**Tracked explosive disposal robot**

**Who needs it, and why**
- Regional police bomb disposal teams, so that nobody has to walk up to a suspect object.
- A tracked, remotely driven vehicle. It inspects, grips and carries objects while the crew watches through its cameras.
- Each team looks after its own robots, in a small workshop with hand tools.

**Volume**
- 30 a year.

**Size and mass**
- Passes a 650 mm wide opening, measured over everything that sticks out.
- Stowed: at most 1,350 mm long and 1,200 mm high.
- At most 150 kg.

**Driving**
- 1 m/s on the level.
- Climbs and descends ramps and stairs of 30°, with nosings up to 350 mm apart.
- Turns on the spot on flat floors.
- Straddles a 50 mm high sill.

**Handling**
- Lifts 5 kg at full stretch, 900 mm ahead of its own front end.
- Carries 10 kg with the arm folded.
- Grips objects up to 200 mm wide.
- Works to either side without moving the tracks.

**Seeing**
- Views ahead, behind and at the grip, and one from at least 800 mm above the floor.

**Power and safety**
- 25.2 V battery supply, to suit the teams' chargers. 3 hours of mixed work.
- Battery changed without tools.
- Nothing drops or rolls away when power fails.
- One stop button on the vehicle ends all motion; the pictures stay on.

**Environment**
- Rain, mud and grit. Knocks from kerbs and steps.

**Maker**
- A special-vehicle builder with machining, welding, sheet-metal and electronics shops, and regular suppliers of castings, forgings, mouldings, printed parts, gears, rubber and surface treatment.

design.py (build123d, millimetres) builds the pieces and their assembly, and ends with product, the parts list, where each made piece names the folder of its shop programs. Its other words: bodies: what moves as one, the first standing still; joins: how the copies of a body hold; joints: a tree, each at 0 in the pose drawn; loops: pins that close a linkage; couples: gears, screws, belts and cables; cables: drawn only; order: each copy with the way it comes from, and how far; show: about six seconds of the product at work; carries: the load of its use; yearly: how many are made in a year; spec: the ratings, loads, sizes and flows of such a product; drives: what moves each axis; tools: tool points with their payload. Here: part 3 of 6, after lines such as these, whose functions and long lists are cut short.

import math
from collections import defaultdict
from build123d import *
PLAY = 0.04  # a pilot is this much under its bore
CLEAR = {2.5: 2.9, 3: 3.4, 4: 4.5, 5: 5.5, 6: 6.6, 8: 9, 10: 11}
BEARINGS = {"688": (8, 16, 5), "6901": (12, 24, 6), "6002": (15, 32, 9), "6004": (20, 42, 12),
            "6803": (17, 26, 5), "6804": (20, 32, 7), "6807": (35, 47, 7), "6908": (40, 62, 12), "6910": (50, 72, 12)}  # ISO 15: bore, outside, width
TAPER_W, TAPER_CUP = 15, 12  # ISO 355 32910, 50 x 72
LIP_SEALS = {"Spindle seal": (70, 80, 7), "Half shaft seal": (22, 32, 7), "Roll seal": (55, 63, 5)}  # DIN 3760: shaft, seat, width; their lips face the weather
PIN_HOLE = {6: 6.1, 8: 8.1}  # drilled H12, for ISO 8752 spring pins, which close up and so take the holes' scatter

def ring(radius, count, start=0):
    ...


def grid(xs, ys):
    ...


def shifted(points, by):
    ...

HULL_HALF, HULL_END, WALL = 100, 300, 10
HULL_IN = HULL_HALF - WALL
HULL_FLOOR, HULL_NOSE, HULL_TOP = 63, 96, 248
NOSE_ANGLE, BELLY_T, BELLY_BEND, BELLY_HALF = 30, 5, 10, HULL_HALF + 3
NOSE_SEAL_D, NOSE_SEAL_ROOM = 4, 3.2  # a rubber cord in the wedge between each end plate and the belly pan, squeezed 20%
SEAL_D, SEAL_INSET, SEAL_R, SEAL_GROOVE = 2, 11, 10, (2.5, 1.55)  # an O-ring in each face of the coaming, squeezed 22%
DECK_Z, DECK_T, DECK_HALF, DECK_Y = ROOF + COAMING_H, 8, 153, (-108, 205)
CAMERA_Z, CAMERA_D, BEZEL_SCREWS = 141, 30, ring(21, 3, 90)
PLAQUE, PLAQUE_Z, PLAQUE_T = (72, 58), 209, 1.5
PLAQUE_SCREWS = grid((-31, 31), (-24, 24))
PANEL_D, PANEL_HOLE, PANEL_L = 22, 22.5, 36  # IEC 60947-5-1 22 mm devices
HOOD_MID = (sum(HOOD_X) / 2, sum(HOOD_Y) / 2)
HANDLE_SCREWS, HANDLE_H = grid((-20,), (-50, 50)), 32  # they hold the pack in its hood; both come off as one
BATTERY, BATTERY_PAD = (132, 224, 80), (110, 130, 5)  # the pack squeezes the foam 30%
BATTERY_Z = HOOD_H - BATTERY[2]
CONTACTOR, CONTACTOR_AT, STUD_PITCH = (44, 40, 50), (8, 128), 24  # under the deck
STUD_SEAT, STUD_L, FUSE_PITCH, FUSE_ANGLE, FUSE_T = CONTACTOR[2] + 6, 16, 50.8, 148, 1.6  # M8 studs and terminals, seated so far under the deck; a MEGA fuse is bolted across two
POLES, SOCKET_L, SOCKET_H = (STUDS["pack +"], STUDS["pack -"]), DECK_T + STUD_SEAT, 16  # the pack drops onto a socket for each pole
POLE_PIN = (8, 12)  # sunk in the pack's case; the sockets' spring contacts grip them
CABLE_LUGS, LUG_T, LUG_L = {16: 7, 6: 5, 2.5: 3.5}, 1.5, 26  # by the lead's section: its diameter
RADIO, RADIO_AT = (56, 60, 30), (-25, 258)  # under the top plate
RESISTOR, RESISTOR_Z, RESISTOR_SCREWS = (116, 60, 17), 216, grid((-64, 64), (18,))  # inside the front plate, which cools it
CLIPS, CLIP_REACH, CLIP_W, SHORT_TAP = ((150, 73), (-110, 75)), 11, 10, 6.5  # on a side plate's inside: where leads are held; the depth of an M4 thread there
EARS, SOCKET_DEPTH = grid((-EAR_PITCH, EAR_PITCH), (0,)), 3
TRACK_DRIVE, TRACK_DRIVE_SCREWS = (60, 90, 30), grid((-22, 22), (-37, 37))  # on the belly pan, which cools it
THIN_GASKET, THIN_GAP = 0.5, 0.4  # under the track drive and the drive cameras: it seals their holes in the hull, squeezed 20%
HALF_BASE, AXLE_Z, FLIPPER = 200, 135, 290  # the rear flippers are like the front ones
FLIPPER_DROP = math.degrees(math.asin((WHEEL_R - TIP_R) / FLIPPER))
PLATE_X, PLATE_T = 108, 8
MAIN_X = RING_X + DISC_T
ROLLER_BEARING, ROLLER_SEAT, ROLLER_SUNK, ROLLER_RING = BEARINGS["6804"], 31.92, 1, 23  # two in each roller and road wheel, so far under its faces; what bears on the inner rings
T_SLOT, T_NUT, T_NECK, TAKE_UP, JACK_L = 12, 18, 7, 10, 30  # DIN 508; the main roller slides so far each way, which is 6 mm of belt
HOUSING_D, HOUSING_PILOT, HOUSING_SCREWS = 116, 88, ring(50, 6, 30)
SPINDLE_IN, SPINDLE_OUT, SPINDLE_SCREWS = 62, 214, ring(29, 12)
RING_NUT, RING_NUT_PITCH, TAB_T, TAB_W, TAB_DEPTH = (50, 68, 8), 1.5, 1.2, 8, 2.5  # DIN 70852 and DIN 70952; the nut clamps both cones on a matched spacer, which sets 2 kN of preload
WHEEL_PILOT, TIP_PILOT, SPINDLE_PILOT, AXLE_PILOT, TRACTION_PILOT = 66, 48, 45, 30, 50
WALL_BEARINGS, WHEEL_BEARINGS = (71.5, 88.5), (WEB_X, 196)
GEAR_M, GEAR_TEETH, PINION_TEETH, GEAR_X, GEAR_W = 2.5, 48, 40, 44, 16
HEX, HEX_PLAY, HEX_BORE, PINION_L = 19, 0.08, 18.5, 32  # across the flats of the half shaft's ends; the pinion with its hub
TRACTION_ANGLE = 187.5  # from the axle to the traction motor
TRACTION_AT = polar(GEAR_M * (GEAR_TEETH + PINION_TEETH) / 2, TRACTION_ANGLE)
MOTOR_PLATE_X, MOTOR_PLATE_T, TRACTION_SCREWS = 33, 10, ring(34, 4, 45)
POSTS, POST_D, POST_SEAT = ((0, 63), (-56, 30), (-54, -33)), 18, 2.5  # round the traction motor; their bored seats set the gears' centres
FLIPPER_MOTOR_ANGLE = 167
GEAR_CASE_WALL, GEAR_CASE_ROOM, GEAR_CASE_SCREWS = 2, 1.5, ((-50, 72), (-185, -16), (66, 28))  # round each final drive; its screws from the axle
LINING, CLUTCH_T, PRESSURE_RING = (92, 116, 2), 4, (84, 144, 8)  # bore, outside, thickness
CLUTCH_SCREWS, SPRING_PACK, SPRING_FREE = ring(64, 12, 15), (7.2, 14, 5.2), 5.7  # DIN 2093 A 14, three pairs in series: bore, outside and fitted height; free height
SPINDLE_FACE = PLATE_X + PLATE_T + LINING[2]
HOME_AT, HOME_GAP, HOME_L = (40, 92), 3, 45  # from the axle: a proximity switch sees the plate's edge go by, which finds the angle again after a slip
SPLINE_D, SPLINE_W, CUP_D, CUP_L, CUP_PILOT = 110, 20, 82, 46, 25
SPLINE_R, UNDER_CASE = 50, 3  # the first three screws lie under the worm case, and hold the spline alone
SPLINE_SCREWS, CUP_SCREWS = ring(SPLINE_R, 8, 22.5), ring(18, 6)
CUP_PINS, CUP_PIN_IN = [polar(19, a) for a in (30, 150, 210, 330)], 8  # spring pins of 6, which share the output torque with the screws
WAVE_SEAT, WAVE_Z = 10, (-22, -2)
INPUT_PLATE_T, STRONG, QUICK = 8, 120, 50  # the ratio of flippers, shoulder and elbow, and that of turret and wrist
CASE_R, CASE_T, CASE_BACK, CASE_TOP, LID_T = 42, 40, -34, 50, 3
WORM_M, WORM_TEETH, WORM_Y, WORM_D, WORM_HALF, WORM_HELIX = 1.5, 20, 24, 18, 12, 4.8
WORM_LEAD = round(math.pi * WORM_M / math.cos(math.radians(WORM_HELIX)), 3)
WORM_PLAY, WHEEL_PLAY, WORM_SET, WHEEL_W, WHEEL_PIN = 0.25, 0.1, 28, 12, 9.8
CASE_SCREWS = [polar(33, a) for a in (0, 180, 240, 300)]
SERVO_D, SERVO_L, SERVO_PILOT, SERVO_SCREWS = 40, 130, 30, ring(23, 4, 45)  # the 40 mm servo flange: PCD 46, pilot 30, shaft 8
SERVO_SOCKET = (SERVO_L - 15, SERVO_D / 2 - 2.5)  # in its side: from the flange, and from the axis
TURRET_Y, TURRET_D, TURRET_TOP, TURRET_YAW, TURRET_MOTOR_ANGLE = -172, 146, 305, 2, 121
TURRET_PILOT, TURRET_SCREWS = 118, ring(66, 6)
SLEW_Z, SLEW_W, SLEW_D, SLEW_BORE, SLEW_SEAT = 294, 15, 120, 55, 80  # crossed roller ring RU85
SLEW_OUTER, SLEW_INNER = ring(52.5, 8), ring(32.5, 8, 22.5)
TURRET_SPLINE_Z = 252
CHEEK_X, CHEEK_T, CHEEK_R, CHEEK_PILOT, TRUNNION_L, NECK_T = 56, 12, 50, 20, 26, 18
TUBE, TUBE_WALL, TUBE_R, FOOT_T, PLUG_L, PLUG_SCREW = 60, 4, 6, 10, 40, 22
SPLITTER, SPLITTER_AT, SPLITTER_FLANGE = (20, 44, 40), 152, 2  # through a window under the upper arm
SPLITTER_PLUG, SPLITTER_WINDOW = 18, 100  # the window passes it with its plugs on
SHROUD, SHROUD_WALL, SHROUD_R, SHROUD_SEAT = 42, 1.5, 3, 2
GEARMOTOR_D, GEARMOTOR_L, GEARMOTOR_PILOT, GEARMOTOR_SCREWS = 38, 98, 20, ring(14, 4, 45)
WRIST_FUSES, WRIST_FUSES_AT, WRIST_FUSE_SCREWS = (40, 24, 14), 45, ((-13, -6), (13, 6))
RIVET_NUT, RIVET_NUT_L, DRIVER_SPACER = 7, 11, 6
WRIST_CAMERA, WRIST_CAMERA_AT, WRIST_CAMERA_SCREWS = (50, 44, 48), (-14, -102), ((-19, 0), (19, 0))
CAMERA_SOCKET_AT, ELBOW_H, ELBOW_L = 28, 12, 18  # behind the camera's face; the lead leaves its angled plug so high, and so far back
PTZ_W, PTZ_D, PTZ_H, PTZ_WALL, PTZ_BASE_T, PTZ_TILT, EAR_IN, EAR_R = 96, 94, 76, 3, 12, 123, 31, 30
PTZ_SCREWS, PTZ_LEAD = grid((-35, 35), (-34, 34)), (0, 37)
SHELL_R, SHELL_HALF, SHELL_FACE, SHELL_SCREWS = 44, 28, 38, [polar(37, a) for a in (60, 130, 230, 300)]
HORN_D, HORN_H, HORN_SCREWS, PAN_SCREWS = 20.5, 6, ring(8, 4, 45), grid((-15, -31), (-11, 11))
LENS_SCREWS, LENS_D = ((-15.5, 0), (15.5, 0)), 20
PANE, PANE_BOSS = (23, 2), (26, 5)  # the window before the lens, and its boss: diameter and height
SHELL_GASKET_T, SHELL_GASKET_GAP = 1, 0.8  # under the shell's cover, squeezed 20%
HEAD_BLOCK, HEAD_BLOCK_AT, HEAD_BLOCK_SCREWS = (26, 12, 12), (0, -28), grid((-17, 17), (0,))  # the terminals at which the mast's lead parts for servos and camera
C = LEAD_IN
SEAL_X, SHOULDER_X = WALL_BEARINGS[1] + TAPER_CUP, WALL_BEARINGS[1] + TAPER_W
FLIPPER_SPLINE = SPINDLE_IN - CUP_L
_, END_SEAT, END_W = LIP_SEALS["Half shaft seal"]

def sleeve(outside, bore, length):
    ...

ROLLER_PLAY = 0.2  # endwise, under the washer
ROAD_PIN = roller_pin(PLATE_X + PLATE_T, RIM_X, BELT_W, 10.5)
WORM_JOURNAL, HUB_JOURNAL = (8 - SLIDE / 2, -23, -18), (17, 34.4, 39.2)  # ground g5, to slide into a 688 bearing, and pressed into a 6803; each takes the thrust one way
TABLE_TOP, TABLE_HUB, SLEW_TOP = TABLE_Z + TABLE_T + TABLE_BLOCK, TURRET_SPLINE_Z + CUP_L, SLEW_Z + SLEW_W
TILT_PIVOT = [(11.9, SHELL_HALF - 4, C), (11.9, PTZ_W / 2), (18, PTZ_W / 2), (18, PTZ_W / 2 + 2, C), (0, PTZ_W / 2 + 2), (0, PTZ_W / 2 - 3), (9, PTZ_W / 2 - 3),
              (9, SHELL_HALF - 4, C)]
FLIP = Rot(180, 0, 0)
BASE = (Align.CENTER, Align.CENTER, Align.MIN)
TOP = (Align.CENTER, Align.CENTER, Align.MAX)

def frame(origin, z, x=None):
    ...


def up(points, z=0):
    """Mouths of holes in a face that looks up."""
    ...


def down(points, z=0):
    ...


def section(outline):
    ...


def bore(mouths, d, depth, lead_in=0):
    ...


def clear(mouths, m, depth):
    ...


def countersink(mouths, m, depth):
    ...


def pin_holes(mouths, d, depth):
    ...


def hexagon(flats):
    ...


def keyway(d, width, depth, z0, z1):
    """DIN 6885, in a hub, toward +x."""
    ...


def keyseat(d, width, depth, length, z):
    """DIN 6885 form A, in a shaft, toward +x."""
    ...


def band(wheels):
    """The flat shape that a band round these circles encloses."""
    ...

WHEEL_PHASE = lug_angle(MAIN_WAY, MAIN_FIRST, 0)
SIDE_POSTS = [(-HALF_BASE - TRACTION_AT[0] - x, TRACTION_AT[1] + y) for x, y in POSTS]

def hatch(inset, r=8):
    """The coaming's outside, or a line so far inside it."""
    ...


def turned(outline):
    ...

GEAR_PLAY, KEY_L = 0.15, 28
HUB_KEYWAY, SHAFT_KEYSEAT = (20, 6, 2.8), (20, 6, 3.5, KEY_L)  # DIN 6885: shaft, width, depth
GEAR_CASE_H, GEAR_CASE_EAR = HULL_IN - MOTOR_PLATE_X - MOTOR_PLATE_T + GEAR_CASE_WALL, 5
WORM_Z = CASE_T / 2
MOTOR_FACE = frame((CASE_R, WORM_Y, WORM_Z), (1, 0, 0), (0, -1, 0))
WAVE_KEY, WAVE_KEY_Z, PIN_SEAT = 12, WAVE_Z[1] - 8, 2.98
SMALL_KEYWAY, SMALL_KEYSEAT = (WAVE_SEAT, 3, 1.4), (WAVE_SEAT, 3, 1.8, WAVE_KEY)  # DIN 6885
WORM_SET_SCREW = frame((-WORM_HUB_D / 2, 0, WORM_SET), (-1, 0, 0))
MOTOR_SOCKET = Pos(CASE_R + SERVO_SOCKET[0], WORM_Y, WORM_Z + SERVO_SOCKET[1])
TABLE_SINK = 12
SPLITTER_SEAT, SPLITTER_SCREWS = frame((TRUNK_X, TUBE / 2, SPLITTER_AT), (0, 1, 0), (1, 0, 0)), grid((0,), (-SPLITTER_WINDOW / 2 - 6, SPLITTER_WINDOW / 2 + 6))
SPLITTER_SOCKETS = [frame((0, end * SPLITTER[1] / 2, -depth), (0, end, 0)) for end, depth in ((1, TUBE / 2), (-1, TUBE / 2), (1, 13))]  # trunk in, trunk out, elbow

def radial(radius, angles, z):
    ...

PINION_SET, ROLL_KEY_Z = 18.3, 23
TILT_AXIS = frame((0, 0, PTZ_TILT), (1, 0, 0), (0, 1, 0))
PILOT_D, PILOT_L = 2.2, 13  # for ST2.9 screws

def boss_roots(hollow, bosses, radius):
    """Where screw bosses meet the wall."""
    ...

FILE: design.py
def make_pan_body():
    with BuildPart() as body:
        with BuildSketch():
            RectangleRounded(PTZ_W, PTZ_D, 20)
        extrude(amount=PTZ_TILT + EAR_R)
        with BuildSketch(Plane.YZ):
            with BuildLine():
                Polyline((-PTZ_D / 2, PTZ_H), (-PTZ_D / 2, 0), (PTZ_D / 2, 0), (PTZ_D / 2, PTZ_H), close=True)
            make_face()
            add(band([(0, PTZ_H - 10, PTZ_D / 2 - 0.5), (0, PTZ_TILT, EAR_R - 0.5)]))
        extrude(amount=PTZ_W, both=True, mode=Mode.INTERSECT)
        with BuildSketch(Plane.XZ):
            with Locations((0, PTZ_H)):
                RectangleRounded(2 * EAR_IN, 2 * PTZ_TILT, 4, align=(Align.CENTER, Align.MIN))
        extrude(amount=PTZ_D, both=True, mode=Mode.SUBTRACT)
        with BuildSketch() as hollow:
            RectangleRounded(PTZ_W - 2 * PTZ_WALL, PTZ_D - 2 * PTZ_WALL, 20 - PTZ_WALL)
            with Locations(PTZ_SCREWS):
                Circle(7.5, mode=Mode.SUBTRACT)
            fillet(boss_roots(hollow, PTZ_SCREWS, 7.5), 1.5)
        extrude(amount=PTZ_H - PTZ_WALL, mode=Mode.SUBTRACT)
        with Locations((-(EAR_IN + PTZ_W / 2) / 2, 0, PTZ_H - PTZ_WALL)):  # the leads' way up the left ear
            Box(9, 24, PTZ_TILT - PTZ_H + PTZ_WALL + 12, align=BASE, mode=Mode.SUBTRACT)
        bore(down(PTZ_SCREWS), PILOT_D, PILOT_L)
        bore([TILT_AXIS * at for at in down([(0, 0)], -PTZ_W / 2)], 12, PTZ_W / 2 - EAR_IN)
        bore([TILT_AXIS * at for at in up([(0, 0)], PTZ_W / 2)], 24, PTZ_W / 2 - EAR_IN - 4)
        clear([TILT_AXIS * at for at in up(HORN_SCREWS, EAR_IN + 4)], 2.5, 4)
    return body.part


def shell_outline(inset):
    with BuildSketch(mode=Mode.PRIVATE) as outline:
        Circle(SHELL_R - inset)
        with Locations((SHELL_FACE - inset, 0)):
            Rectangle(SHELL_R, 2 * SHELL_R, align=(Align.MIN, Align.CENTER), mode=Mode.SUBTRACT)
    return outline.sketch


LENS_FACE = frame((SHELL_FACE, 0, 0), (1, 0, 0), (0, 0, 1))


def shell_wall():
    """The shell's section, with the bosses for its cover's screws."""
    with BuildSketch(mode=Mode.PRIVATE) as hollow:
        add(shell_outline(PTZ_WALL))
        with Locations(SHELL_SCREWS):
            Circle(5, mode=Mode.SUBTRACT)
        fillet(boss_roots(hollow, SHELL_SCREWS, 5), 1.5)
    return Face(shell_outline(0).face().outer_wire(), [hollow.face().outer_wire()])


SHELL_FLOOR = SHELL_HALF - PTZ_WALL
SHELL_MOUTH, PANE_SEAT = SHELL_GASKET_GAP - SHELL_FLOOR, LENS_FACE * Pos(0, 0, PANE_BOSS[1])


def make_camera_shell():
    """z is the tilt axis and x the line of sight."""
    with BuildPart() as shell:
        extrude(Pos(0, 0, SHELL_FLOOR) * shell_outline(0), PTZ_WALL)
        fillet(shell.faces().sort_by(Axis.Z)[-1].edges(), 2)
        extrude(Pos(0, 0, SHELL_MOUTH) * shell_wall(), SHELL_FLOOR - SHELL_MOUTH, dir=(0, 0, 1))
        with Locations(LENS_FACE):
            Cylinder(PANE_BOSS[0] / 2, PANE_BOSS[1], align=BASE)
        bore(down(SHELL_SCREWS, SHELL_MOUTH), PILOT_D, PILOT_L)
        bore(up([(0, 0)], SHELL_HALF), HORN_D + 1.5, PTZ_WALL)
        countersink(up(PAN_SCREWS, SHELL_HALF), 2.5, PTZ_WALL)
        bore([PANE_SEAT], LENS_D + 0.5, PANE_BOSS[1] + PTZ_WALL)
        bore([PANE_SEAT], PANE[0] + 0.3, PANE[1])
        clear([LENS_FACE * at for at in up(LENS_SCREWS)], 2.5, PTZ_WALL)
    return shell.part


def make_shell_gasket():
    with BuildPart() as gasket:
        extrude(shell_wall(), SHELL_GASKET_T, dir=(0, 0, 1))
        clear(up(SHELL_SCREWS, SHELL_GASKET_T), 3, SHELL_GASKET_T)
    return gasket.part


def make_shell_cover():
    with BuildPart() as cover:
        extrude(shell_outline(0), PTZ_WALL)
        fillet(cover.faces().sort_by(Axis.Z)[0].edges(), 2)
        bore(down([(0, 0)]), 12.4, PTZ_WALL)
        bore(down(SHELL_SCREWS), CLEAR[3], PTZ_WALL)
        bore(down(SHELL_SCREWS), 6.4, 1.4)
    return cover.part


def make_tilt_pivot():
    with BuildPart() as pivot:
        revolve(section(TILT_PIVOT))
        bore(radial(6, (0,), (EAR_IN + PTZ_W / 2) / 2), 7, 6)
    return pivot.part


HEADS = {"Cap": {2.5: (4.5, 2.5), 3: (5.5, 3), 4: (7, 4), 5: (8.5, 5), 6: (10, 6), 8: (13, 8), 10: (16, 10)},
         "Button": {3: (5.7, 1.65), 4: (7.6, 2.2), 5: (9.5, 2.75), 6: (10.5, 3.3), 8: (14, 4.4)}}
KEYS = {"Cap": {2.5: 2, 3: 2.5, 4: 3, 5: 4, 6: 5, 8: 6, 10: 8}, "Button": {2.5: 1.5, 3: 2, 4: 2.5, 5: 3, 6: 4, 8: 5, 10: 6}}
STANDARDS = {"Cap": "ISO4762", "Button": "ISO7380", "Countersunk": "ISO10642", "Set": "ISO4026"}


def make_screw(kind, m, length):
    tip = [(m, -length, 0.1 * m), (0, -length)]
    if kind == "Cap":
        d, top = HEADS[kind][m]
        outline, key = [(0, top), (d, top, 0.08 * m), (d, 0), (m, 0), *tip], KEYS[kind][m]
    elif kind == "Button":
        d, top = HEADS[kind][m]
        outline, key = [(0, top), (0.5 * d, top), (0.8 * d, 0.65 * top), (d, 0.15 * top), (d, 0), (m, 0), *tip], KEYS[kind][m]
    elif kind == "Countersunk":
        top, outline, key = 0, [(0, 0), (2.24 * m, 0), (m, -0.62 * m), *tip], KEYS["Button"][m]
    else:
        top, outline, key = 0, [(0, 0), (m, 0), *tip], m / 2
    with BuildPart() as screw:
        revolve(section(outline))
        with BuildSketch(Plane.XY.offset(top)):
            RegularPolygon(key / 2, 6, major_radius=False)
        extrude(amount=-0.42 * m, mode=Mode.SUBTRACT)
    return screw.part


def make_tapping_screw():
    return turned([(0, 2.4), (5.6, 2.4, 0.9), (5.6, 0), (2.9, 0), (2.9, -13, 0.6), (0, -13)])


def make_ring(name, inner):
    d, outside, width = BEARINGS[name]
    split, edge = d + 0.32 * (outside - d), 0.3 if d < 15 else 0.5
    return turned([(split, 0), (split, width), (d, width, edge), (d, 0, edge)] if inner else [(outside, 0, edge), (outside, width, edge), (split + 0.6, width),
            (split + 0.6, 0)])


def make_taper_ring(inner):
    return turned([(63 - PLAY, 0), (68 - PLAY, TAPER_CUP), (62, TAPER_CUP), (62, TAPER_W), (50, TAPER_W, C), (50, 0, C)] if inner else
                  [(72, 0, C), (72, TAPER_CUP), (68, TAPER_CUP), (63, 0)])


def make_lip_seal(name):
    """Its back is on z = 0; the lip is drawn free, inside the shaft's diameter."""
    d, seat, w = LIP_SEALS[name]
    s = (seat - d) / 2
    return turned([(seat, 0, 0.3), (seat, w), (seat - 0.6 * s, w), (seat - 0.6 * s, 0.25 * w), (d + 0.9 * s, 0.25 * w), (d + 0.6 * s, 0.9 * w), (d + 0.2 * s, 0.9 * w),
                   (d - 0.4, 0.75 * w), (d + 0.3 * s, 0.3 * w), (d + 0.3 * s, 0)])


def make_sealing_cap():
    return turned([(0, END_W - 2), (END_SEAT - 4, END_W - 2), (END_SEAT - 4, 0), (END_SEAT, 0, 0.3), (END_SEAT, END_W, C), (0, END_W)])


def make_ring_nut():
    d, outside, width = RING_NUT
    with BuildPart() as nut:
        revolve(section([(outside, 0, C), (outside, width, C), (d, width), (d, 0)]))
        with PolarLocations(outside / 2, 4):
            Box(7, TAB_W, width, align=BASE, mode=Mode.SUBTRACT)
    return nut.part


def make_tab_washer():
    """One tab lies in the spindle's groove, and one is bent into a slot of the nut."""
    d, outside, _ = RING_NUT
    with BuildPart() as washer:
        revolve(section([(outside, 0), (outside, TAB_T), (d + 0.2, TAB_T), (d + 0.2, 0)]))
        with Locations((0, d / 2)):
            Box(TAB_W - 0.2, 2 * TAB_DEPTH - 0.4, TAB_T, align=BASE)
        with Locations((outside / 2 - 1.5, 0, 0)):
            Box(TAB_T, TAB_W - 0.4, 4, align=TOP)
    return washer.part


def make_spring_pack():
    """Three pairs of disc springs as fitted, each pair drawn as one"""
    inside_, outside, high = SPRING_PACK
    t = 1.6
    rise = high / 3 - t
    return turned([(outside, 0), (outside, t), (inside_ + 0.6, t + rise), (outside, t + 2 * rise), (outside, 3 * t + 2 * rise), (inside_ + 0.6, high), (inside_, high),
                   (inside_, 2 * t + 3 * rise), (outside - 0.6, 2 * t + 2 * rise), (inside_, 2 * t + rise), (inside_, rise), (outside - 0.6, 0)])


def make_spring_pin(d, length):
    """As fitted, from z = 0 down."""
    outside, inside_ = PIN_HOLE[d], 0.62 * d
    with BuildPart() as pin:
        revolve(section([(outside, -length, 0.7), (outside, 0, 0.7), (inside_, 0), (inside_, -length)]))
        Box(d, 0.6, length, align=(Align.MIN, Align.CENTER, Align.MAX), mode=Mode.SUBTRACT)
    return pin.part


def make_home_switch():
    """Its face is on z = 0."""
    return turned([(0, -HOME_L), (12, -HOME_L, C), (12, 0, C), (0, 0)])


def make_switch_nut():
    with BuildPart() as nut:
        extrude(hexagon(17), 4, dir=(0, 0, 1))
        bore(up([(0, 0)], 4), 12, 4)
    return nut.part


def make_camera_window():
    return turned([(0, -PANE[1]), (PANE[0], -PANE[1]), (PANE[0], 0, 0.2), (0, 0)])


def make_lock_nut():
    with BuildPart() as nut:
        with BuildSketch():
            RegularPolygon(8, 6, major_radius=False)
        extrude(amount=8.4)
        revolve(section([(0, 8.4), (15, 8.4), (15, 11.4, 1), (0, 11.4)]))
        bore(down([(0, 0)]), 10, 11.4)
    return nut.part


def make_slot_nut():
    """DIN 508; its shoulders are on z = 0."""
    with BuildPart() as nut:
        Box(T_NUT, T_NUT, T_NECK, align=TOP)
        Box(T_SLOT - 0.3, T_NUT, T_NECK, align=BASE)
        bore(up([(0, 0)], T_NECK), 10, 2 * T_NECK)
    return nut.part


def make_thumb_screw():
    return turned([(0, -8), (5, -8, C), (5, 0), (10, 0), (10, 7.5), (20, 7.5, C), (20, 11.5, C), (0, 11.5)])


def make_deck_insert():
    return turned([(0, -DECK_T), (8, -DECK_T, C), (8, 0), (5, 0), (5, 1 - DECK_T), (0, 1 - DECK_T)])


def make_battery_handle():
    half = HANDLE_SCREWS[1][1]
    with BuildPart() as handle:
        with BuildSketch(Plane.YZ) as outline:
            Rectangle(2 * half + 20, HANDLE_H, align=(Align.CENTER, Align.MIN))
            Rectangle(2 * half - 16, HANDLE_H - 9, align=(Align.CENTER, Align.MIN), mode=Mode.SUBTRACT)
            fillet(outline.vertices().filter_by(lambda v: v.Y > 1), 4)
        extrude(amount=9, both=True)
        clear(up(grid((0,), (-half, half)), HANDLE_H), 5, HANDLE_H)
        bore(up(grid((0,), (-half, half)), HANDLE_H), 10, HANDLE_H - 6)
    return handle.part


def make_washer(inside, outside, t):
    return turned([(outside, 0), (outside, t), (inside, t), (inside, 0)])


def make_circlip(groove, outside, t, gap):
    with BuildPart() as clip:
        revolve(section([(outside, 0), (outside, t), (groove, t), (groove, 0)]))
        Box(outside, gap, t, align=(Align.MIN, Align.CENTER, Align.MIN), mode=Mode.SUBTRACT)
    return clip.part


def make_key(width, length):
    with BuildPart() as key:
        with BuildSketch():
            SlotOverall(length - 0.2, width)
        extrude(amount=width)
    return key.part


def make_dowel(d, length):
    return turned([(0, 0), (d, 0, 0.3), (d, length, 0.3), (0, length)])


def make_gland(m):
    flats, high, way = {12: (15, 22, 6.8), 16: (19, 25, 10)}[m]
    with BuildPart() as gland:
        revolve(section([(m, -8), (m, 5.5), (flats + 2, 5.5), (flats + 2, high, 2.5), (way, high), (way, -8)]))
        with BuildSketch():
            RegularPolygon(flats / 2, 6, major_radius=False)
            Circle(way / 2, mode=Mode.SUBTRACT)
        extrude(amount=3.5)
    return gland.part


def make_grommet():
    return turned([(16.2, -TUBE_WALL - 0.5, C), (16.2, 0), (19, 0), (19, 1.2), (13.5, 1.2, C), (13.5, -TUBE_WALL - 0.5)])


def make_rivet_nut():
    # Without the bulge that setting raises behind the wall
    return turned([(RIVET_NUT, -RIVET_NUT_L, C), (RIVET_NUT, 0), (10, 0), (10, 1), (5, 1), (5, -RIVET_NUT_L)])


def make_hatch_seal():
    way = hatch(SEAL_INSET, SEAL_R).outer_wire()
    with BuildPart() as seal:
        with BuildSketch(Plane(way @ 0, z_dir=way % 0)):
            Circle(SEAL_D / 2)
        sweep(path=way)
    return seal.part


def make_circular_spline():
    with BuildPart() as spline:
        revolve(section([(SPLINE_D - PLAY, -SPLINE_W, C), (SPLINE_D - PLAY, 0, C), (CUP_D + 0.4, 0), (CUP_D + 0.4, -SPLINE_W)]))
        clear(up(SPLINE_SCREWS), 5, SPLINE_W)
    return spline.part


def make_flexspline():
    with BuildPart() as cup:
        revolve(section([(CUP_PILOT - PLAY, -CUP_L - 2, 0.3), (CUP_PILOT - PLAY, -CUP_L), (52, -CUP_L), (52, 7 - CUP_L), (CUP_D, 7 - CUP_L), (CUP_D, -2), (CUP_D - 2, -2),
                         (CUP_D - 2, 8 - CUP_L), (17, 8 - CUP_L), (17, -CUP_L - 2)]))
        clear(up(CUP_SCREWS, 8 - CUP_L), 8, 8)
        pin_holes(up(CUP_PINS, 8 - CUP_L), 6, 8)
    return cup.part


def make_wave_generator():
    z0, z1 = WAVE_Z
    with BuildPart() as wave:
        revolve(section([(20, z0), (20, z0 + 4), (CUP_D - 2.4, z0 + 4, C), (CUP_D - 2.4, z1 - 2), (20, z1 - 2), (20, z1), (WAVE_SEAT, z1, 0.3), (WAVE_SEAT, z0)]))
        keyway(*SMALL_KEYWAY, z0, z1)
    return wave.part


def make_servo_motor():
    """Its flange is on z = 0, and its shaft points to -z."""
    with BuildPart() as motor:
        revolve(section([(SERVO_PILOT - PLAY, -2.5, 0.3), (SERVO_PILOT - PLAY, 0), (SERVO_D, 0), (SERVO_D, SERVO_L, 1), (0, SERVO_L), (0, 30), (8.1, 30), (8.1, -1.5),
                         (22, -1.5), (22, -2.5)]))
        with BuildSketch():
            RectangleRounded(SERVO_D, SERVO_D, 3)
            Circle(10, mode=Mode.SUBTRACT)
        extrude(amount=5)
        clear(up(SERVO_SCREWS, 5), 3, 5)
        socket = [frame((0, -SERVO_D / 2, SERVO_SOCKET[0]), (0, -1, 0))]
        bore(socket, 16, SERVO_D / 2 - SERVO_SOCKET[1])
        bore(socket, 12, SERVO_D / 2 - SERVO_SOCKET[1] + 9)
        bore(up([(0, 0)], SERVO_L), 8, SOCKET_DEPTH)  # its home input
    return motor.part


def flatted_shaft(length, inside):
    """8 mm, out toward +z, with a flat toward +x."""
    with BuildPart() as shaft:
        revolve(section([(0, -inside), (8 - PLAY / 4, -inside), (8 - PLAY / 4, length, C), (0, length)]))
        with Locations((3.5, 0, 5)):
            Box(2, 8, length, align=(Align.MIN, Align.CENTER, Align.MIN), mode=Mode.SUBTRACT)
    return shaft.part


def make_servo_shaft():
    return flatted_shaft(20, 29)


def make_gearmotor(shaft):
    """Its face is on z = 0, and its shaft points to +z."""
    with BuildPart() as motor:
        revolve(section([(0, -GEARMOTOR_L), (GEARMOTOR_D - 3, -GEARMOTOR_L, 1), (GEARMOTOR_D - 3, -48), (GEARMOTOR_D, -48), (GEARMOTOR_D, 0, C),
                         (GEARMOTOR_PILOT - PLAY, 0), (GEARMOTOR_PILOT - PLAY, 2, 0.3), (shaft + 0.1, 2), (shaft + 0.1, -20), (0, -20)]))
        bore(up(GEARMOTOR_SCREWS), 3, 8)
    return motor.part


def make_grip_gearmotor_shaft():
    return flatted_shaft(28, 19)


def make_roll_gearmotor_shaft():
    with BuildPart() as shaft:
        revolve(section([(0, -19), (10 - PLAY / 2, -19), (10 - PLAY / 2, 28, C), (0, 28)]))
        keyseat(*SMALL_KEYSEAT, ROLL_KEY_Z - SHROUD_SEAT)
    return shaft.part


TRACTION_L, TRACTION_END = 120, GEAR_X - MOTOR_PLATE_X + PINION_L - 0.3


def make_traction_motor():
    with BuildPart() as motor:
        revolve(section([(0, -TRACTION_L), (70, -TRACTION_L, 2), (70, -102), (90, -102, 2), (90, -62, 2), (80, -62), (80, 0, 1), (TRACTION_PILOT - PLAY, 0), (TRACTION_PILOT - PLAY, 5, C),
                         (25.1, 5), (25.1, -35), (0, -35)]))
        bore(up(TRACTION_SCREWS), 6, 14)
    return motor.part


def make_traction_shaft():
    seat, end = GEAR_X - MOTOR_PLATE_X, TRACTION_END
    with BuildPart() as shaft:
        revolve(section([(0, -34), (25, -34), (25, seat), (20 - PLAY / 2, seat), (20 - PLAY / 2, end, C), (0, end)]))
        keyseat(*SHAFT_KEYSEAT, seat + PINION_L / 2)
        bore(up([(0, 0)], end), 8, 18)
    return shaft.part


def make_slew_outer():
    with BuildPart() as outer:
        revolve(section(sleeve(SLEW_D, 87.5, SLEW_W)))
        clear(up(SLEW_OUTER, SLEW_W), 5, SLEW_W)
        bore(up(SLEW_OUTER, SLEW_W), 9.5, 5.4)
    return outer.part


def make_slew_inner():
    with BuildPart() as inner:
        revolve(section(sleeve(87.3, SLEW_BORE, SLEW_W)))
        bore(up(SLEW_INNER, SLEW_W), 5, SLEW_W)
    return inner.part


def make_bus_servo():
    with BuildPart() as servo:
        with BuildSketch():
            with Locations((-12, 0)):
                RectangleRounded(46.5, 28.5, 3)
        extrude(amount=-34)
        bore(up([(0, 0)]), 10.1, 10)
        bore(up(PAN_SCREWS), 2.5, 6)
    return servo.part


def make_servo_horn():
    with BuildPart() as horn:
        revolve(section([(0, -9.5), (10, -9.5), (10, 0.3), (HORN_D, 0.3), (HORN_D, HORN_H), (0, HORN_H)]))
        bore(up(HORN_SCREWS, HORN_H), 2.5, HORN_H - 0.3)
    return horn.part


def make_drive_camera():
    with BuildPart() as camera:
        revolve(section([(0, -26), (50, -26, 2), (50, 0), (CAMERA_D - 0.2, 0), (CAMERA_D - 0.2, WALL + 3, 1), (20, WALL + 3), (18, WALL + 1), (0, WALL + 2)]))
        bore(up(BEZEL_SCREWS), 3, 10)
    return camera.part


def make_camera_gasket():
    with BuildPart() as gasket:
        revolve(section([(50, 0), (50, THIN_GASKET), (CAMERA_D, THIN_GASKET), (CAMERA_D, 0)]))
        bore(down(BEZEL_SCREWS), 3, THIN_GASKET)
    return gasket.part


def box_camera(size, lens, screws, m, sockets=()):
    with BuildPart() as camera:
        with BuildSketch():
            RectangleRounded(*size[:2], 4)
        extrude(amount=-size[2])
        revolve(section([(0, 0), (lens, 0), (lens, 5, C), (lens - 5, 5), (lens - 6, 3), (0, 4)]))
        bore(up(screws), m, 8)
        for mouth in sockets:
            bore([mouth], 12, 9)
    return camera.part


CAMERA_SOCKET = frame((0, -WRIST_CAMERA[1] / 2, -CAMERA_SOCKET_AT), (0, -1, 0), (0, 0, -1))


def make_gripper_camera():
    return box_camera(WRIST_CAMERA, 24, WRIST_CAMERA_SCREWS, 3, [CAMERA_SOCKET])


def make_angled_plug():
    with BuildPart() as plug:
        revolve(section([(0, -8), (12, -8, C), (12, 0), (15, 0, C), (15, ELBOW_H + 6, 2), (0, ELBOW_H + 6)]))
        with BuildSketch(Plane.YZ):
            with Locations((0, ELBOW_H)):
                Circle(5)
        extrude(amount=ELBOW_L)
        bore([frame((ELBOW_L, 0, ELBOW_H), (1, 0, 0))], 6.6, SOCKET_DEPTH)
    return plug.part


def make_zoom_camera():
    return box_camera((37, 30, 22), LENS_D, LENS_SCREWS, 2.5)


def make_battery():
    poles, floor = shifted(POLES, (-HOOD_MID[0], -HOOD_MID[1])), SOCKET_H + 1 - BATTERY_Z
    with BuildPart() as battery:
        Box(*BATTERY, align=BASE)
        fillet(battery.edges(), 4)
        bore(down(poles), 30, floor, 1)
        with Locations(*up(poles, floor)):
            Cylinder(POLE_PIN[0] / 2, POLE_PIN[1], align=TOP)
        chamfer([e for e in battery.edges().filter_by(GeomType.CIRCLE) if abs(e.arc_center.Z - floor + POLE_PIN[1]) < 0.01 and e.radius < POLE_PIN[0]], 1)
        bore(up(HANDLE_SCREWS, BATTERY[2]), 5, 10)
    return battery.part


def make_battery_pad():
    with BuildPart() as pad:
        Box(*BATTERY_PAD, align=BASE)
    return pad.part


def make_battery_socket():
    return turned([(0, -SOCKET_L - STUD_L), (8, -SOCKET_L - STUD_L, C), (8, -SOCKET_L), (16, -SOCKET_L), (16, -PANEL_L), (PANEL_D, -PANEL_L), (PANEL_D, 0), (29, 0),
                   (29, SOCKET_H, 2), (POLE_PIN[0], SOCKET_H, C), (POLE_PIN[0], 0), (0, 0)])


def eared_box(size, screws=EARS, m=4):
    """An electrical unit with two mounting ears on z = 0."""
    with BuildPart() as unit:
        with BuildSketch():
            with Locations((0, screws[0][1])):
                RectangleRounded(2 * screws[1][0] + 3 * m, min(4 * m, size[1]), m)
        extrude(amount=3)
        with BuildSketch():
            RectangleRounded(*size[:2], m)
        extrude(amount=size[2])
        clear(up(screws, 3), m, 3)
    return unit.part


def make_radio():
    return eared_box(RADIO)


def make_braking_resistor():
    return eared_box(RESISTOR, [(x, -y) for x, y in RESISTOR_SCREWS])


def make_head_terminal_block():
    return eared_box(HEAD_BLOCK, HEAD_BLOCK_SCREWS, 3)


CONTACTOR_STUDS = grid((0,), (-STUD_PITCH / 2, STUD_PITCH / 2))


def make_contactor():
    with BuildPart() as contactor:
        add(eared_box(CONTACTOR))
        with Locations(CONTACTOR_STUDS):
            Cylinder(7.5, STUD_SEAT, align=BASE)
        bore(up(CONTACTOR_STUDS, STUD_SEAT), 8, STUD_L)
    return contactor.part


def make_main_fuse():
    with BuildPart() as fuse:
        with BuildSketch():
            RectangleRounded(FUSE_PITCH + 17, 16, 3)
        extrude(amount=FUSE_T)
        with Locations((0, 0, FUSE_T / 2)):
            Box(29, 19, 10.7)
        bore(up(ring(FUSE_PITCH / 2, 2), FUSE_T), 8.7, FUSE_T)
    return fuse.part


def lug_mouth(size):
    return frame((LUG_L, 0, CABLE_LUGS[size] / 2 + 1), (1, 0, 0))


def make_cable_lug(size):
    """Crimped on its lead, which leaves toward +x."""
    d = CABLE_LUGS[size]
    with BuildPart() as lug:
        extrude(band([(0, 0, 8), (13, 0, d / 2 - 0.5)]), LUG_T, dir=(0, 0, 1))
        with Locations(lug_mouth(size)):
            Cylinder(d / 2 + 0.9, LUG_L - 11, align=TOP)
        bore([lug_mouth(size)], d + 0.2, SOCKET_DEPTH)
        bore(down([(0, 0)]), 8.4, LUG_T)
    return lug.part


def make_stud_nut():
    with BuildPart() as nut:
        Cylinder(8.9, 1.5, align=BASE)
        extrude(hexagon(13), 8, dir=(0, 0, 1))
        bore(down([(0, 0)]), 8, 8)
    return nut.part


CLIP_T = 1.5


def make_cable_clip(d):
    """The lead lies along x, and the screw toward +y."""
    r = d / 2 + 0.1
    with BuildPart() as clip:
        with BuildSketch(Plane.YZ):
            Rectangle(CLIP_REACH + 5, 2 * CLIP_T, align=Align.MIN)
            with Locations((0, r + CLIP_T + 0.2)):
                Circle(r + CLIP_T)
                Circle(r, mode=Mode.SUBTRACT)
        extrude(amount=CLIP_W / 2, both=True)
        clear(up([(0, CLIP_REACH)], 2 * CLIP_T), 4, 2 * CLIP_T)
    return clip.part


TRACK_WAYS = {  # the drive's terminals: mouth, and the lead's diameter
    **{name: (Pos(x, 0, TRACK_DRIVE[2]), d) for name, x, d in (("tracks -", -18, 7), ("tracks +", 18, 7), ("tracks CAN", 0, 3))},
    **{side: (frame((side * TRACK_DRIVE[0] / 2, side * 5, 17), (side, 0, 0)), 11) for side in (-1, 1)}}


def with_sockets(unit, ways):
    with BuildPart() as box:
        add(unit)
        for mouth, d in ways.values():
            bore([mouth], d + 2, SOCKET_DEPTH)
    return box.part


def tapped_box(size, screws, m):
    """An electrical unit that is screwed on from behind its face, z = 0."""
    with BuildPart() as unit:
        with BuildSketch():
            RectangleRounded(*size[:2], 3)
        extrude(amount=size[2])
        bore(down(screws), m, 2 * m + 1)
    return unit.part


def make_nose_seal():
    with BuildPart() as cord:
        Cylinder(NOSE_SEAL_D / 2, 2 * HULL_IN)
    return cord.part


def make_drive_pad():
    with BuildPart() as pad:
        Box(*TRACK_DRIVE[:2], THIN_GASKET, align=BASE)
        bore(down(TRACK_DRIVE_SCREWS), 4, THIN_GASKET)
    return pad.part


def make_track_drive():
    return with_sockets(tapped_box(TRACK_DRIVE, TRACK_DRIVE_SCREWS, 4), TRACK_WAYS)


WRIST_FUSE_TAPS = [(x, -y) for x, y in WRIST_FUSE_SCREWS]


def make_wrist_fuse_block():
    return tapped_box(WRIST_FUSES, WRIST_FUSE_TAPS, 4)


def make_bus_splitter():
    with BuildPart() as splitter:
        Box(*SPLITTER, align=TOP)
        fillet(splitter.edges().filter_by(Axis.Z), 2)
        bore(SPLITTER_SOCKETS, 12, 9)
        with BuildSketch():
            RectangleRounded(34, SPLITTER_WINDOW + 24, 6)
        extrude(amount=SPLITTER_FLANGE)
        clear(up(SPLITTER_SCREWS, SPLITTER_FLANGE), 4, SPLITTER_FLANGE)
    return splitter.part


def panel_device(knob):
    """Through a 22 mm hole in the deck."""
    return turned([(0, -PANEL_L), (PANEL_D, -PANEL_L), (PANEL_D, 0), (29, 0), (29, 4, 1), *knob])

def make_stop_button():
    return panel_device([(18, 4), (18, 12), (40, 12, 1), (40, 22, 4), (0, 24)])


def make_main_switch():
    return panel_device([(22, 4), (20, 20, 2), (0, 20)])


def make_tether_socket():
    return panel_device([(24, 4), (24, 16, 1), (0, 16)])


def make_charge_socket():
    return panel_device([(24, 4), (24, 10, 1), (0, 10)])


def make_panel_nut():
    with BuildPart() as nut:
        with BuildSketch():
            RegularPolygon(13.5, 6, major_radius=False)
            Circle(PANEL_D / 2, mode=Mode.SUBTRACT)
        extrude(amount=5)
    return nut.part


def make_aerial():
    return turned([(0, -8), (12, -8), (12, 0), (18, 0), (18, 14, 2), (10, 14), (9, 60), (6, 64), (5, 275, 1), (0, 275)])


def make_trunk_plug():
    return turned([(20, -6), (20, 0), (26, 0), (26, 8), (23, 8), (23, 12), (27, 12, 1), (27, 34, 1), (23, 34), (23, 52), (14, 72), (9.4, 72), (9.4, -6)])


LEAD_PLUG = 34


def make_lead_plug():
    return turned([(12, -8, C), (12, 0), (14, 0), (14, 10), (16, 10, C), (16, 22, 1), (13, 22), (9, LEAD_PLUG), (6.6, LEAD_PLUG), (6.6, -8)])


def make_splitter_plug():
    return turned([(12, -8, C), (12, 0), (16, 0), (16, SPLITTER_PLUG, 1), (9.4, SPLITTER_PLUG), (9.4, -8)])


def make_blanking_plug():
    return turned([(0, -5), (CHEEK_PILOT + 0.1, -5, 0.5), (CHEEK_PILOT + 0.1, 0, 0.5), (0, 0)])


# ---- Where everything goes, on which body, and in which order
PLACES, BODIES = defaultdict(list), defaultdict(list)
JOINS, JOINTS, COUPLES, LOOPS, DRIVES, CABLES = [], [], [], [], [], []
HERE, CASES = Location(), {}


def point(place, x=0, y=0, z=0):
    return [round(v, 4) for v in (place * Pos(x, y, z)).position]


def toward(place, x=0, y=0, z=1):
    return [round(v, 6) for v in (place * Pos(x, y, z)).position - place.position]


def add_copy(piece, place, body):
    PLACES[piece].append(place)
    BODIES[body].append(name := f"{piece}-{len(PLACES[piece])}")
    return name


class Bench:
    """The steps in which one group goes together. way: where a part comes from; its own +z if left out."""

    def __init__(self, name):
        self.name, self.steps = name, []

    def step(self, names, way, travel, **more):
        self.steps.append({"put": names, **({"from": way, "travel": travel} if self.steps else {}), **more})

    def put(self, piece, place, body, way=None, travel=150, join=None, **more):
        name = add_copy(piece, place, body)
        self.step([name], way or toward(place), travel, **more)
        if join:
            JOINS.append([name, *join])
        return name

    def unit(self, parts, way, travel=150):
        names = [add_copy(*part) for part in parts]
        self.step(names, way, travel)
        return names

    def take(self, group, way, travel=300, **more):
        self.steps.append({"group": group.name, "steps": group.steps})
        self.steps.append({"put": ["@" + group.name], **({"from": way, "travel": travel} if len(self.steps) > 1 else {}), **more})

    def row(self, piece, place, mouths, body, travel):
        ways = defaultdict(list)
        for mouth in mouths:
            ways[tuple(v + 0.0 for v in toward(place * mouth))].append(add_copy(piece, place * mouth, body))
        for way, names in ways.items():
            self.step(names, list(way), travel)
        return [name for names in ways.values() for name in names]

    def screws(self, kind, m, length, place, mouths, body):
        return self.row(f"{kind} screw M{m}x{length}", place, mouths, body, length + 4)

    def bearing(self, size, place, shaft_body, housing_body, way, housing=None, shaft=None, travel=100):
        inner, outer = self.unit([(f"Bearing {size} inner", place, shaft_body), (f"Bearing {size} outer", place, housing_body)], way, travel)
        JOINS.extend([ring_, seat, "press"] for ring_, seat in ((outer, housing), (inner, shaft)) if seat)
        return inner

    def key(self, width, length, place, floor, z, body):
        return self.put(f"Key {width}x{length}", place * frame((floor, 0, z), (1, 0, 0), (0, 0, 1)), body, travel=10)

    def pins(self, d, length, place, mouths, body, *parts):
        JOINS.extend([pin, part, "press"] for pin in self.row(f"Spring pin {d}x{length}", place, mouths, body, length + 4) for part in parts)

    def end_screw(self, m, length, mouth, body, travel=30):
        """With a wide washer, in the end of a shaft."""
        self.put(f"Wide washer M{m}", mouth, body, travel=travel)
        self.screws("Button", m, length, mouth, up([(0, 0)], WASHERS[m][2]), body)


WASHERS = {4: (4.3, 12, 1), 8: (8.4, 24, 2), 10: (10.5, 30, 2.5)}  # ISO 7093


def back(place):
    return toward(place, 0, 0, -1)


def hinge(name, on, moves, place, span=None, **more):
    JOINTS.append({"name": name, "type": "hinge", "on": on, "moves": moves, "at": point(place), "axis": toward(place), **({"range": list(span)} if span else {}), **more})


RATIOS = {"front flippers": STRONG, "rear flippers": STRONG, "turret": QUICK, "shoulder": STRONG, "elbow": STRONG, "wrist pitch": QUICK}
RATINGS = {STRONG: {"rated": 280, "peak": 459, "speed": 10},  # under 0.32 N m x 20 x 0.6 x 120 x 0.65; the peak is the strain wave set's, at 8 A
           QUICK: {"rated": 135, "peak": 230, "speed": 24}}  # under 0.32 N m x 20 x 0.6 x 50 x 0.75; the peak is at the drive's 9 A
LIMITED = {"wrist pitch": {"rated": 100, "peak": 150}}  # by its drive's current, to spare the gripper


def worm_drive(joint, place, body, shaft_piece, reach, ratio, wave, spline):
    """Motor, worm and wheel in their case. ratio: turns of the input shaft about the case's z for one of the joint."""
    shaft_body, motor_body, out = f"{joint} input", f"{joint} motor", toward(place)
    worm_at = place * frame((0, WORM_Y, WORM_Z), (1, 0, 0), (0, -1, 0))
    bench = Bench(f"{joint} worm drive")
    case = bench.put("Worm case", place, body)
    bench.bearing("688", worm_at * Pos(0, 0, WORM_JOURNAL[1]), motor_body, body, toward(worm_at), case)  # the worm's tip slides in later, so nothing is pressed through the balls
    rings = [bench.bearing("6901", place * Pos(0, 0, 3), shaft_body, body, out, case)]
    spindle, wheel_at = Bench(f"{joint} input shaft"), place * Rot(0, 0, 90)
    shaft = spindle.put(shaft_piece, wheel_at, shaft_body)
    wheel = spindle.put("Worm wheel", wheel_at * Pos(0, 0, WORM_Z), shaft_body, travel=40)
    spindle.put("Dowel 3x24", wheel_at * frame((-12, 0, WORM_Z + WHEEL_PIN), (1, 0, 0)), shaft_body, travel=30, join=(shaft, "press"))
    bench.take(spindle, out, 80 + reach)
    motor = Bench(f"{joint} motor and worm")
    worm = motor.put("Worm", worm_at, motor_body)
    motor.bearing("6803", worm_at * Pos(0, 0, HUB_JOURNAL[1]), motor_body, body, toward(worm_at), case, worm, 20)
    stator, rotor = motor.unit([("Servo motor", place * MOTOR_FACE, body), ("Servo motor shaft", place * MOTOR_FACE * Rot(0, 180, 0), motor_body)], toward(worm_at), 30)
    motor.screws("Set", 4, 6, worm_at, [WORM_SET_SCREW], motor_body)
    bench.take(motor, toward(worm_at), 80, lead=WORM_LEAD, at=point(worm_at))
    bench.screws("Cap", 3, 10, place * MOTOR_FACE, up(SERVO_SCREWS, 5), body)
    lid = Bench(f"{joint} lid")
    cover = lid.put("Case lid", place * Pos(0, 0, CASE_T), body)
    rings.append(lid.bearing("6901", place * Pos(0, 0, CASE_T - 6), shaft_body, body, back(place), cover, travel=20))
    bench.take(lid, out, 30)
    JOINS.extend([r, shaft, "press"] for r in rings)
    hinge(shaft_body, body, shaft_body, place * Pos(0, 0, WORM_Z))
    hinge(motor_body, body, motor_body, worm_at)
    COUPLES.append({"follows": shaft_body, "drive": joint, "ratio": ratio, "between": [wave, spline], "unit": True})
    COUPLES.append({"follows": motor_body, "drive": shaft_body, "ratio": WORM_TEETH, "between": [worm, wheel]})
    DRIVES.append({"joint": joint, "by": [stator, rotor], **RATINGS[RATIOS[joint]], **LIMITED.get(joint, {}), "brake": True})
    return bench


def upcoming(piece):
    return f"{piece}-{len(PLACES[piece]) + 1}"


def wave_key(bench, joint, case, reach):
    bench.key(3, WAVE_KEY, case * Rot(0, 0, 90), WAVE_SEAT / 2 - SMALL_KEYSEAT[2], WAVE_KEY_Z - reach, f"{joint} input")


def hull_reducer(bench, joint, spline, cup, pinned=None):
    """A strain wave set whose circular spline is in the hull, and the worm drive on it. cup: the same place, turned with the output, which may be pinned to it."""
    out, case, shaft_body, ratio = toward(spline), spline * Pos(0, 0, INPUT_PLATE_T), f"{joint} input", RATIOS[joint]
    flexspline = bench.put(f"Flexspline {ratio}", cup, joint, out)
    if pinned:
        bench.pins(6, 16, cup, up(CUP_PINS, CUP_PIN_IN - CUP_L), joint, pinned)
    bench.screws("Cap", 8, 20, cup, up(CUP_SCREWS, 8 - CUP_L), joint)
    bench.put(f"Circular spline {ratio}", spline, "hull")
    bench.screws("Cap", 5, 30, spline, up(SPLINE_SCREWS[:UNDER_CASE]), "hull")
    drive = worm_drive(joint, case, "hull", "Short input shaft", INPUT_PLATE_T, ratio, upcoming(f"Wave generator {ratio}"), flexspline)
    drive.put("Input plate", case, "hull", back(case), 60)
    drive.screws("Cap", 5, 50, case, up(CASE_SCREWS, CASE_T + LID_T), "hull")
    wave_key(drive, joint, case, INPUT_PLATE_T)
    drive.put(f"Wave generator {ratio}", spline * Rot(0, 0, 90), shaft_body, back(case), 40)
    drive.end_screw(4, 8, spline * Pos(0, 0, WAVE_Z[0]) * FLIP, shaft_body)
    bench.take(drive, out, 60)
    bench.screws("Countersunk", 5, 40, case, up(SPLINE_SCREWS[UNDER_CASE:]), "hull")
    CASES[joint] = case


# The front end, and the rear end, which is the same turned round: x points away from the hull's middle, y up, z to the side with the flipper drive
ENDS = {"front": frame((0, -HALF_BASE, AXLE_Z), (-1, 0, 0), (0, -1, 0)), "rear": frame((0, HALF_BASE, AXLE_Z), (1, 0, 0), (0, 1, 0))}
SIDES = {("front", 1): "left", ("front", -1): "right", ("rear", 1): "right", ("rear", -1): "left"}
OTHER = {"front": "rear", "rear": "front"}
FLIPPER_RANGE = (-60, 50)


def outward(end, side, angle=0, at=(0, 0)):
    """On an axle, with z outward on that side and x at that angle."""
    return ENDS[end] * Pos(*at) * Rot(0, 0, angle) * (FLIP if side < 0 else HERE)


def flat_on(place, side, near, thick):
    """For a flat piece that keeps its way up on both sides."""
    return place * Pos(0, 0, near if side > 0 else -near - thick)


def wheel_body(end, side):
    return f"{SIDES[end, side]} {end} wheel"


def spindle_unit(end, side):
    body, axle, place = f"{end} flippers", outward(end, side), outward(end, side, -FLIPPER_DROP)
    bench = Bench(f"{SIDES[end, side]} {end} spindle")
    housing = bench.put("Flipper housing" if side > 0 else "Hub housing", axle, "hull")
    backs = [axle * Pos(0, 0, WALL_BEARINGS[0] + TAPER_W) * FLIP, axle * Pos(0, 0, WALL_BEARINGS[1])]  # back to back
    bench.bearing("32910", backs[0], body, "hull", back(axle), housing)
    bench.put("Cone spacer", backs[0] * FLIP, body, travel=40)
    cone = bench.bearing("32910", backs[1], body, "hull", toward(axle), housing)
    bench.put("Spindle seal", axle * Pos(0, 0, SEAL_X), "hull", travel=20, join=(housing, "press"))
    spindle = bench.put("Spindle", place, body, join=(cone, "press"))
    bench.put("Tab washer", place * Pos(0, 0, WALL_BEARINGS[0] - TAB_T), body, back(axle), 80)
    bench.put("Ring nut", place * Pos(0, 0, WALL_BEARINGS[0] - TAB_T - RING_NUT[2]), body, back(axle), 80)
    return bench, spindle


SPINDLES, CLIP_SIZES = {}, {"left": (3, 6), "right": (6, 6)}


def hull_side(end):
    """The side plate with this end's flipper drive, and the traction drive at the other end."""
    far, name = OTHER[end], SIDES[end, 1]
    bench, plate, inward = Bench(f"{name} side"), ENDS[end] * Pos(-HALF_BASE, 0, HULL_IN), back(ENDS[end])
    bench.put("Side plate", plate, "hull")
    for at, side in ((end, 1), (far, -1)):
        unit, SPINDLES[at, side] = spindle_unit(at, side)
        if side > 0:
            spline = ENDS[end] * Pos(0, 0, FLIPPER_SPLINE) * Rot(0, 0, FLIPPER_MOTOR_ANGLE) * FLIP
            hull_reducer(unit, f"{end} flippers", spline, outward(end, 1, -FLIPPER_DROP) * Pos(0, 0, FLIPPER_SPLINE) * FLIP, SPINDLES[at, side])
        else:
            unit.put("Half shaft bush", outward(far, -1) * Pos(0, 0, SPINDLE_IN), f"{far} flippers", inward, 30, join=(SPINDLES[at, side], "press"))
        bench.take(unit, inward, 200)
        bench.screws("Button", 6, 20, outward(at, side), up(HOUSING_SCREWS, HULL_HALF), "hull")
    wheel, rotor_body, axle = wheel_body(far, -1), f"{name} traction motor", outward(far, -1, WHEEL_PHASE)
    shaft = Bench(f"{name} half shaft")
    shaft.put("Half shaft", axle, wheel)
    gear = shaft.put("Axle gear", axle * Pos(0, 0, GEAR_X), wheel, inward, 30)
    shaft.end_screw(8, 16, axle * Pos(0, 0, GEAR_X) * FLIP, wheel)
    bench.take(shaft, inward, 220)
    mesh = TRACTION_ANGLE + 180 + 180 / PINION_TEETH - (WHEEL_PHASE - TRACTION_ANGLE) * GEAR_TEETH / PINION_TEETH
    mount, face, rotor_at = ENDS[far] * Pos(*TRACTION_AT, -MOTOR_PLATE_X - MOTOR_PLATE_T), outward(far, -1, 0, TRACTION_AT), outward(far, -1, mesh, TRACTION_AT)
    motor = Bench(f"{name} traction drive")
    stator, rotor = motor.unit([("Traction motor", face * Pos(0, 0, MOTOR_PLATE_X), "hull"),
                                ("Traction motor shaft", rotor_at * Pos(0, 0, MOTOR_PLATE_X), rotor_body)], inward)
    motor.put("Motor plate", mount, "hull", toward(face), 40)
    motor.screws("Countersunk", 6, 20, mount, down(TRACTION_SCREWS), "hull")
    motor.key(6, KEY_L, rotor_at, SHAFT_KEYSEAT[0] / 2 - SHAFT_KEYSEAT[2], GEAR_X + PINION_L / 2, rotor_body)
    pinion = motor.put("Traction pinion", rotor_at * Pos(0, 0, GEAR_X), rotor_body, travel=40)
    motor.end_screw(8, 16, rotor_at * Pos(0, 0, GEAR_X + PINION_L), rotor_body)
    motor.row("Motor post", mount, down(POSTS, POST_SEAT), "hull", 20)
    motor.screws("Countersunk", 8, 25, mount, up(POSTS, MOTOR_PLATE_T), "hull")
    bench.take(motor, inward, 200)
    bench.screws("Cap", 8, 25, plate, up(SIDE_POSTS, WALL), "hull")
    wall = ENDS[far] * Pos(0, 0, -HULL_IN)
    bench.put("Gear case", wall, "hull", travel=200)
    bench.screws("Button", 4, 10, wall, up(GEAR_CASE_SCREWS, GEAR_CASE_EAR), "hull")
    for piece, at, side in (("Sealing cap", end, 1), ("Half shaft seal", far, -1)):
        bench.put(piece, outward(at, side) * Pos(0, 0, SPINDLE_OUT - END_W), f"{at} flippers", travel=30, join=(SPINDLES[at, side], "press"))
    switch = Bench(f"{name} home switch")
    switch.put("Home switch", ENDS[end] * Pos(*HOME_AT, PLATE_X - HOME_GAP), "hull")
    switch.put("Switch nut", ENDS[end] * Pos(*HOME_AT, HULL_HALF), "hull", travel=10)
    bench.take(switch, toward(plate), 60)
    bench.put("Switch nut", ENDS[end] * Pos(*HOME_AT, HULL_IN) * FLIP, "hull", travel=35)
    for at, d in zip(CLIPS, CLIP_SIZES[name]):
        seat = plate * Pos(*at) * Rot(0, 180, 0)
        bench.put(f"Cable clip {d}", seat, "hull", travel=12)
        bench.screws("Button", 4, 8, seat, up([(0, CLIP_REACH)], 2 * CLIP_T), "hull")
    hinge(f"{name} track", "hull", wheel, ENDS["rear"] * Pos(-2 * HALF_BASE * (far == "front"), 0, MAIN_X * (1 if name == "right" else -1)))
    hinge(rotor_body, "hull", rotor_body, frame(point(face, 0, 0, MOTOR_PLATE_X), (1, 0, 0)))
    COUPLES.append({"follows": rotor_body, "drive": f"{name} track", "ratio": -GEAR_TEETH / PINION_TEETH, "between": [pinion, gear]})
    DRIVES.append({"joint": f"{name} track", "by": [stator, rotor], "rated": 59, "peak": 110, "speed": 515, "brake": True})  # 1.6 N m x 35 x 1.2 x 0.88; 3600 rpm on the level
    return bench


def end_plate_at(end):
    sign = 1 if end == "rear" else -1
    return frame((0, sign * (HULL_END - WALL), 0), (0, sign, 0), (-sign, 0, 0))


def hull_end(end):
    bench, place = Bench(f"{end} plate"), end_plate_at(end)
    plate = bench.put(f"{end.capitalize()} plate", place, "hull")
    wedge = Pos(0, HULL_NOSE - NOSE_SEAL_ROOM / 2, WALL - NOSE_SEAL_ROOM / 2 / math.tan(math.radians(NOSE_ANGLE / 2)))
    bench.put("Nose seal", place * wedge * Rot(0, 90, 0), "hull", DOWN, 10, join=(plate, "glue"))
    eye = place * Pos(0, CAMERA_Z)
    bench.put("Camera gasket", eye * Pos(0, 0, -THIN_GASKET), "hull", back(place), 10)
    bench.put("Drive camera", eye * Pos(0, 0, -THIN_GAP), "hull", back(place), 40)
    bench.put("Camera bezel", eye * Pos(0, 0, WALL), "hull", travel=20)
    bench.screws("Countersunk", 3, 25, eye, up(BEZEL_SCREWS, WALL + 6), "hull")
    if end == "front":
        bench.put("Plaque", place * Pos(0, PLAQUE_Z, WALL), "hull", travel=20)
        bench.screws("Button", 3, 8, place * Pos(0, PLAQUE_Z), up(PLAQUE_SCREWS, WALL + PLAQUE_T), "hull")
        bench.put("Braking resistor", place * Pos(0, RESISTOR_Z) * FLIP, "hull", travel=20)
        bench.screws("Cap", 4, 8, place * Pos(0, RESISTOR_Z), down(RESISTOR_SCREWS, -3), "hull")
    return bench


ARM = Pos(0, TURRET_Y) * Rot(0, 0, TURRET_YAW)
UP, DOWN = [0, 0, 1], [0, 0, -1]


def eared_unit(bench, piece, place):
    bench.put(piece, place, "hull", travel=60)
    bench.screws("Cap", 4, 8, place, up(EARS, 3), "hull")


def turret():
    bench, axis = Bench("turret and top plate"), Pos(0, TURRET_Y)
    bench.put("Turret base", axis, "hull")
    bench.unit([("Slewing ring outer", axis * Pos(0, 0, SLEW_Z), "hull"), ("Slewing ring inner", ARM * Pos(0, 0, SLEW_Z), "turret")], UP, 30)
    bench.screws("Cap", 5, 20, axis, up(SLEW_OUTER, SLEW_TOP - 5.4), "hull")
    bench.put("Turret table", ARM, "turret", travel=30)
    bench.screws("Cap", 5, 20, ARM, up(SLEW_INNER, TABLE_TOP - TABLE_SINK), "turret")
    bench.put("Top plate", Pos(0, 0, HULL_TOP), "hull", DOWN, 30)
    bench.screws("Countersunk", 6, 20, axis, down(TURRET_SCREWS, HULL_TOP), "hull")
    hull_reducer(bench, "turret", axis * Pos(0, 0, TURRET_SPLINE_Z) * Rot(0, 0, TURRET_MOTOR_ANGLE) * FLIP, ARM * Pos(0, 0, TURRET_SPLINE_Z) * FLIP)
    bench.put("Lead plug", CASES["turret"] * MOTOR_SOCKET, "hull", travel=12)
    eared_unit(bench, "Radio", Pos(*RADIO_AT, HULL_TOP) * FLIP)
    return bench


def roller(bench, pieces, place, outline, name, body, **way):
    """A pin with its roller comes onto the belt. The bearings are pressed into the roller, and slide on the pin. Gives the pin's outer end."""
    group, wheel, start, end = Bench(name), Bench(f"{name} and bearings"), outline[3][1], outline[-1][1]
    ring_at = end - ROLLER_PLAY - ROLLER_SUNK
    shell = wheel.put(pieces[1], place * Pos(0, 0, start), name)
    for z, side in ((start + ROLLER_SUNK, back(place)), (ring_at - ROLLER_BEARING[2], toward(place))):
        wheel.bearing("6804", place * Pos(0, 0, z), body, name, side, shell, travel=20)
    group.put(pieces[0], place, body)
    group.take(wheel, toward(place), 70)
    group.put("Roller ring", place * Pos(0, 0, ring_at), body, travel=10)
    bench.take(group, UP, 60, **way)
    hinge(name, body, name, place * Pos(0, 0, (start + end) / 2))
    return place * Pos(0, 0, end)


def pin_screw(bench, m, length, mouth, body):
    bench.put(f"Wide washer M{m}", mouth, body, travel=20)
    bench.screws("Cap", m, length, mouth, up([(0, 0)], WASHERS[m][2]), body)


def road_wheel(bench, place, name, body):
    """It is lifted in over the lugs, which it then straddles."""
    mouth = roller(bench, ("Road wheel pin", "Road wheel"), place, ROAD_PIN, name, body, path=[[0, 0, 6], toward(place, 0, 0, 100)])
    pin_screw(bench, 10, 80, mouth, body)
    bench.put("Lock nut M10", place * Pos(0, 0, PLATE_X) * FLIP, body, travel=15)


RIMS = {}


def clutch(bench, end, place):
    """The driven plate turns on its bush, and is held by the linings alone. The springs are set through the wheel's windows."""
    body, plate, cover = f"{end} flippers", Bench(f"{end} driven plate"), Bench(f"{end} pressure ring")
    face, ring_at = SPINDLE_FACE + CLUTCH_T, SPINDLE_FACE + CLUTCH_T + LINING[2]
    arm = plate.put("Flipper plate", place * Pos(0, 0, PLATE_X), body)
    plate.put("Clutch bush", place * Pos(0, 0, PLATE_X), body, travel=20, join=(arm, "press"))
    plate.put("Clutch lining", place * Pos(0, 0, PLATE_X + PLATE_T), body, travel=10, join=(arm, "glue"))
    bench.take(plate, toward(place), 150)
    bench.put("Clutch disc", place * Pos(0, 0, SPINDLE_FACE), body)
    bench.screws("Cap", 6, 12, place, up(SPINDLE_SCREWS, face), body)
    ring_ = cover.put("Pressure ring", place * Pos(0, 0, ring_at), body)
    cover.put("Clutch lining", place * Pos(0, 0, face), body, back(place), 10, join=(ring_, "glue"))
    bench.take(cover, toward(place), 150)
    bench.row("Spring pack", place, up(CLUTCH_SCREWS, ring_at + PRESSURE_RING[2]), body, 10)
    bench.screws("Button", 6, 30, place, up(CLUTCH_SCREWS, ring_at + PRESSURE_RING[2] + SPRING_PACK[2]), body)
